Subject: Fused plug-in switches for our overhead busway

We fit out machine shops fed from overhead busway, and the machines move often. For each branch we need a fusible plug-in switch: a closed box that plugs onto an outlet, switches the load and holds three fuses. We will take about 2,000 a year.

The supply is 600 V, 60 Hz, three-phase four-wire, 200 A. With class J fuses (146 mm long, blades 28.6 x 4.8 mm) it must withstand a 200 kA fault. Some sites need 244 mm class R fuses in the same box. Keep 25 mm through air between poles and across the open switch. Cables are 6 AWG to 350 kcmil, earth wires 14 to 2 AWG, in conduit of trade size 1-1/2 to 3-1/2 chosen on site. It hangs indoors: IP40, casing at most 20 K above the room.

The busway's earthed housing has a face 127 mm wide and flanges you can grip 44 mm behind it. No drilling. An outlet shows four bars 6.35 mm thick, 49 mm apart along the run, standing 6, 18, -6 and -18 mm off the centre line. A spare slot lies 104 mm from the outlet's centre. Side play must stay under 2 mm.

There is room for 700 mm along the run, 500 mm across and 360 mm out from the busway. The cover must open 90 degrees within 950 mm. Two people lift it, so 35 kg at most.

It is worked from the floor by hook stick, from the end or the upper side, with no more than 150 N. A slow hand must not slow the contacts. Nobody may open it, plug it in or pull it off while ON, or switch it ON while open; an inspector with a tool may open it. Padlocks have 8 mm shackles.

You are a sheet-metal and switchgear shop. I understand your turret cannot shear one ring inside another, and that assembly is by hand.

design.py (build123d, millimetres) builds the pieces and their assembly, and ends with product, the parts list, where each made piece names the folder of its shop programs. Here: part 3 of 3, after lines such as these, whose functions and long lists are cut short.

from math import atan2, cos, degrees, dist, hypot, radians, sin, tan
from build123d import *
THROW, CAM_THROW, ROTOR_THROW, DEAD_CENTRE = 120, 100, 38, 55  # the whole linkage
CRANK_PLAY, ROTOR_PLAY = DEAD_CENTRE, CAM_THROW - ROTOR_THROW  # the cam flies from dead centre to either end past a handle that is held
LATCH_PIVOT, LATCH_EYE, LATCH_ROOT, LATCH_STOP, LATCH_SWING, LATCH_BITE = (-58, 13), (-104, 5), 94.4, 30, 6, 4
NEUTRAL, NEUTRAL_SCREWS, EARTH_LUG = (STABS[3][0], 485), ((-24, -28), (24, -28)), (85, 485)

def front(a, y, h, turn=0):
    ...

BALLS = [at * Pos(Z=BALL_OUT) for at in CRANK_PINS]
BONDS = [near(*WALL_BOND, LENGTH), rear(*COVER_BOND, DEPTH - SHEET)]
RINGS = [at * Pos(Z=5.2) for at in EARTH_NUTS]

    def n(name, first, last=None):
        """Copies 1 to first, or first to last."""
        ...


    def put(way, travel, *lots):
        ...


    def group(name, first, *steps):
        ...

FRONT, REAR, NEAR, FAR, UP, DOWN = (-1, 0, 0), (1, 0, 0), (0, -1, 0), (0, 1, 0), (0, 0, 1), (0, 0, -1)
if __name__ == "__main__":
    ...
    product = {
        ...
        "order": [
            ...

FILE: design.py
            group("cover", "Cover-1", *put(FRONT, 20, "Stud-4"), *put(REAR, 40, ["Catch stop-1", "Lock nut-17"]), *put(FRONT, 20, n("Cover rivet", 2), "Defeat screw-1"),
                  *put(REAR, 40, "Catch-1", "Nut-3"), {"put": ["Interlock spring-3"], "in_place": "opened"}),  # stretched and hooked in
            {"put": ["Body-1"]}, *put(FAR, 10, n("Wall nut", 10)), *put(NEAR, 10, n("Wall nut", 11, 20)), *put(DOWN, 30, n("Knockout seal", 2)),
            *put(REAR, 70, "Tab bracket-1", "Earth contact-1", [*n("Earth bolt", 2), "Tab bolt-1"]),
            *put(FRONT, 300, ["Earth lug-1", "Neutral base-1"], [*n("Nut", 2), "Earth lug screw-1"], n("Earth nut", 3)),
            *put(REAR, 20, n("Back screw", 2)),
            *put(FRONT, 340, "@handle end"), *put(NEAR, 20, n("Wall screw", 10)),
            *put(FRONT, 350, "@stabs"), *put(REAR, 20, n("Back screw", 3, 6)), *put(FRONT, 300, ["Link screw-16", "Lug screw-4"]),
            {"put": ["@chassis"], "path": [[0, 40, 0], [-300, 0, 0]]}, *put(REAR, 20, n("Wall screw", 21, 24)),
            *put(FRONT, 180, n("Joint bolt", 17, 19), *[f"@chute {k}" for k in (1, 2, 3)], "Hood-1", n("Inner screw", 7, 8)),
            *put(UP, 30, "Hub-2", n("Hub sleeve", 2), "Top lever-1", n("Top screw", 2)), *put(DOWN, 15, n("Top washer", 2), n("Top nut", 2)),
            # The top tie rod is screwed to the length that takes up the tolerances between chassis and handle wall.
            *put(DOWN, 30, "Ball spacer-4"),
            {"put": ["@top tie"], "turn": {"at": BALLS[3].position, "axis": UP, "angle": 15}, "path": [[0, 0, -24], [60, 0, 0], [0, 0, 22], [0, 330, 0]]},
            *put(UP, 20, "Ball spacer-3"), *put(FRONT, 35, "Crank bolt-1"), {"put": ["Crank nut-3"], "path": [[45, 0, 0], [0, 300, 0]]}, *put(DOWN, 15, "Crank nut-4"),
            *put(FAR, 30, "@hinge end", n("Wall screw", 11, 20)), *put(NEAR, 20, "Lock nut-16"),
            *put(REAR, 20, "Hook stop-1"), *put(FRONT, 20, n("Stop screw", 2)), *put(FAR, 40, n("Hook", 2), n("Retainer", 2)), *put(FRONT, 35, n("Hook screw", 2)),
            *put(REAR, 20, "Hook stop-2"), *put(FRONT, 20, n("Stop screw", 3, 4)), *put(NEAR, 40, n("Hook", 3, 4), n("Retainer", 3, 4)),
            *put(FRONT, 35, n("Hook screw", 3, 4)),
            # The cover is hinged on, and its earth lead bolted to it, while it stands open
            *put(FRONT, 150, n("Fuse", 3), "@cover"), *put(FAR, 25, n("Hinge washer", 2)),
            *put(UP, 20, "Hinge screw-1"), *put(DOWN, 20, ["Hinge screw-2", "Hinge nut-1"]), *put(UP, 20, "Hinge nut-2"),
        ],
        "show": [{"move": {"switch": THROW}, "seconds": 1.5}, {"move": {"cam": CAM_THROW}, "seconds": 0.2}, {"move": {"defeat": 90, "latch": LATCH_SWING}, "seconds": 0.5},
                 {"move": {"cover": 90}, "seconds": 1.2}, {"move": {"defeat": 0, "latch": 0}, "seconds": 0.2}, {"move": {"switch": 0}, "seconds": 1.5},
                 {"move": {"latch": LATCH_SWING}, "seconds": 0.2}, {"move": {"cover": 0}, "seconds": 1.2}, {"move": {"latch": 0}, "seconds": 0.2}],
        "stands": False, "mounted": ["Hanger-1", "Hanger-2", "Tab bracket-1"], "part_of": "busway",
        "harnesses": [{  # bonds the earth contact to the earth lug
            "name": "Earth lead", "after": "Nut-2",
            "ends": {"contact": {"on": "Earth bolt-1", "by": "ring M6", "at": RINGS[0].position, "out": UP, "row": FRONT},
                     "lug": {"on": "Earth bolt-2", "by": "ring M6", "at": RINGS[1].position, "out": NEAR, "row": FRONT}},
            "runs": [{"via": ["contact", 429, front(EARTH_LUG[0], 110, 6).position, front(EARTH_LUG[0], 400, 6).position, "lug"], "dressed": True}],
            "wires": [["PE", "contact.1", "lug.1", "AWG6 green", 0]]}, {  # bonds the cover across its hinge
            "name": "Cover lead", "after": "Wall screw-20",
            "ends": {"wall": {"on": "Stud-3", "by": "ring M5", "at": BONDS[0].position, "out": UP, "row": NEAR},
                     "cover": {"on": "Stud-4", "by": "ring M5", "at": BONDS[1].position, "out": DOWN, "row": REAR}},
            "runs": [["wall", 180, "cover"]],
            "wires": [["PE", "wall.1", "cover.1", "AWG10 green flex", 0]]}],
        "spec": {
            "volts": 600, "amps": 200, "hz": 60, "ka": 200, "watts_lost": 75, "cooling": "AN", "ip": 40, "grams": 32700,
            "mates": [["Tab bracket-1", "busway face 127"], ["Stab-1", "busway tab 6.35"], ["Fuse clip-1", "class J blade 28.6 x 4.8"],
                      ["Lug-1", "lug M8"], ["Earth lug-1", "lug M6"]],
            "swap": {"pull": FRONT, "grip": "Body-1", "release": "hook screw 1", "live": False, "tools": True},
            "work": [{"drive": "switch", "by": "arm", "out": "cam", "travel": THROW - CRANK_PLAY},
                     {"drive": "cam", "by": "spring", "out": "rotor", "travel": ROTOR_THROW, "newtons": 6000, "rated": 9000}],
        },
    }
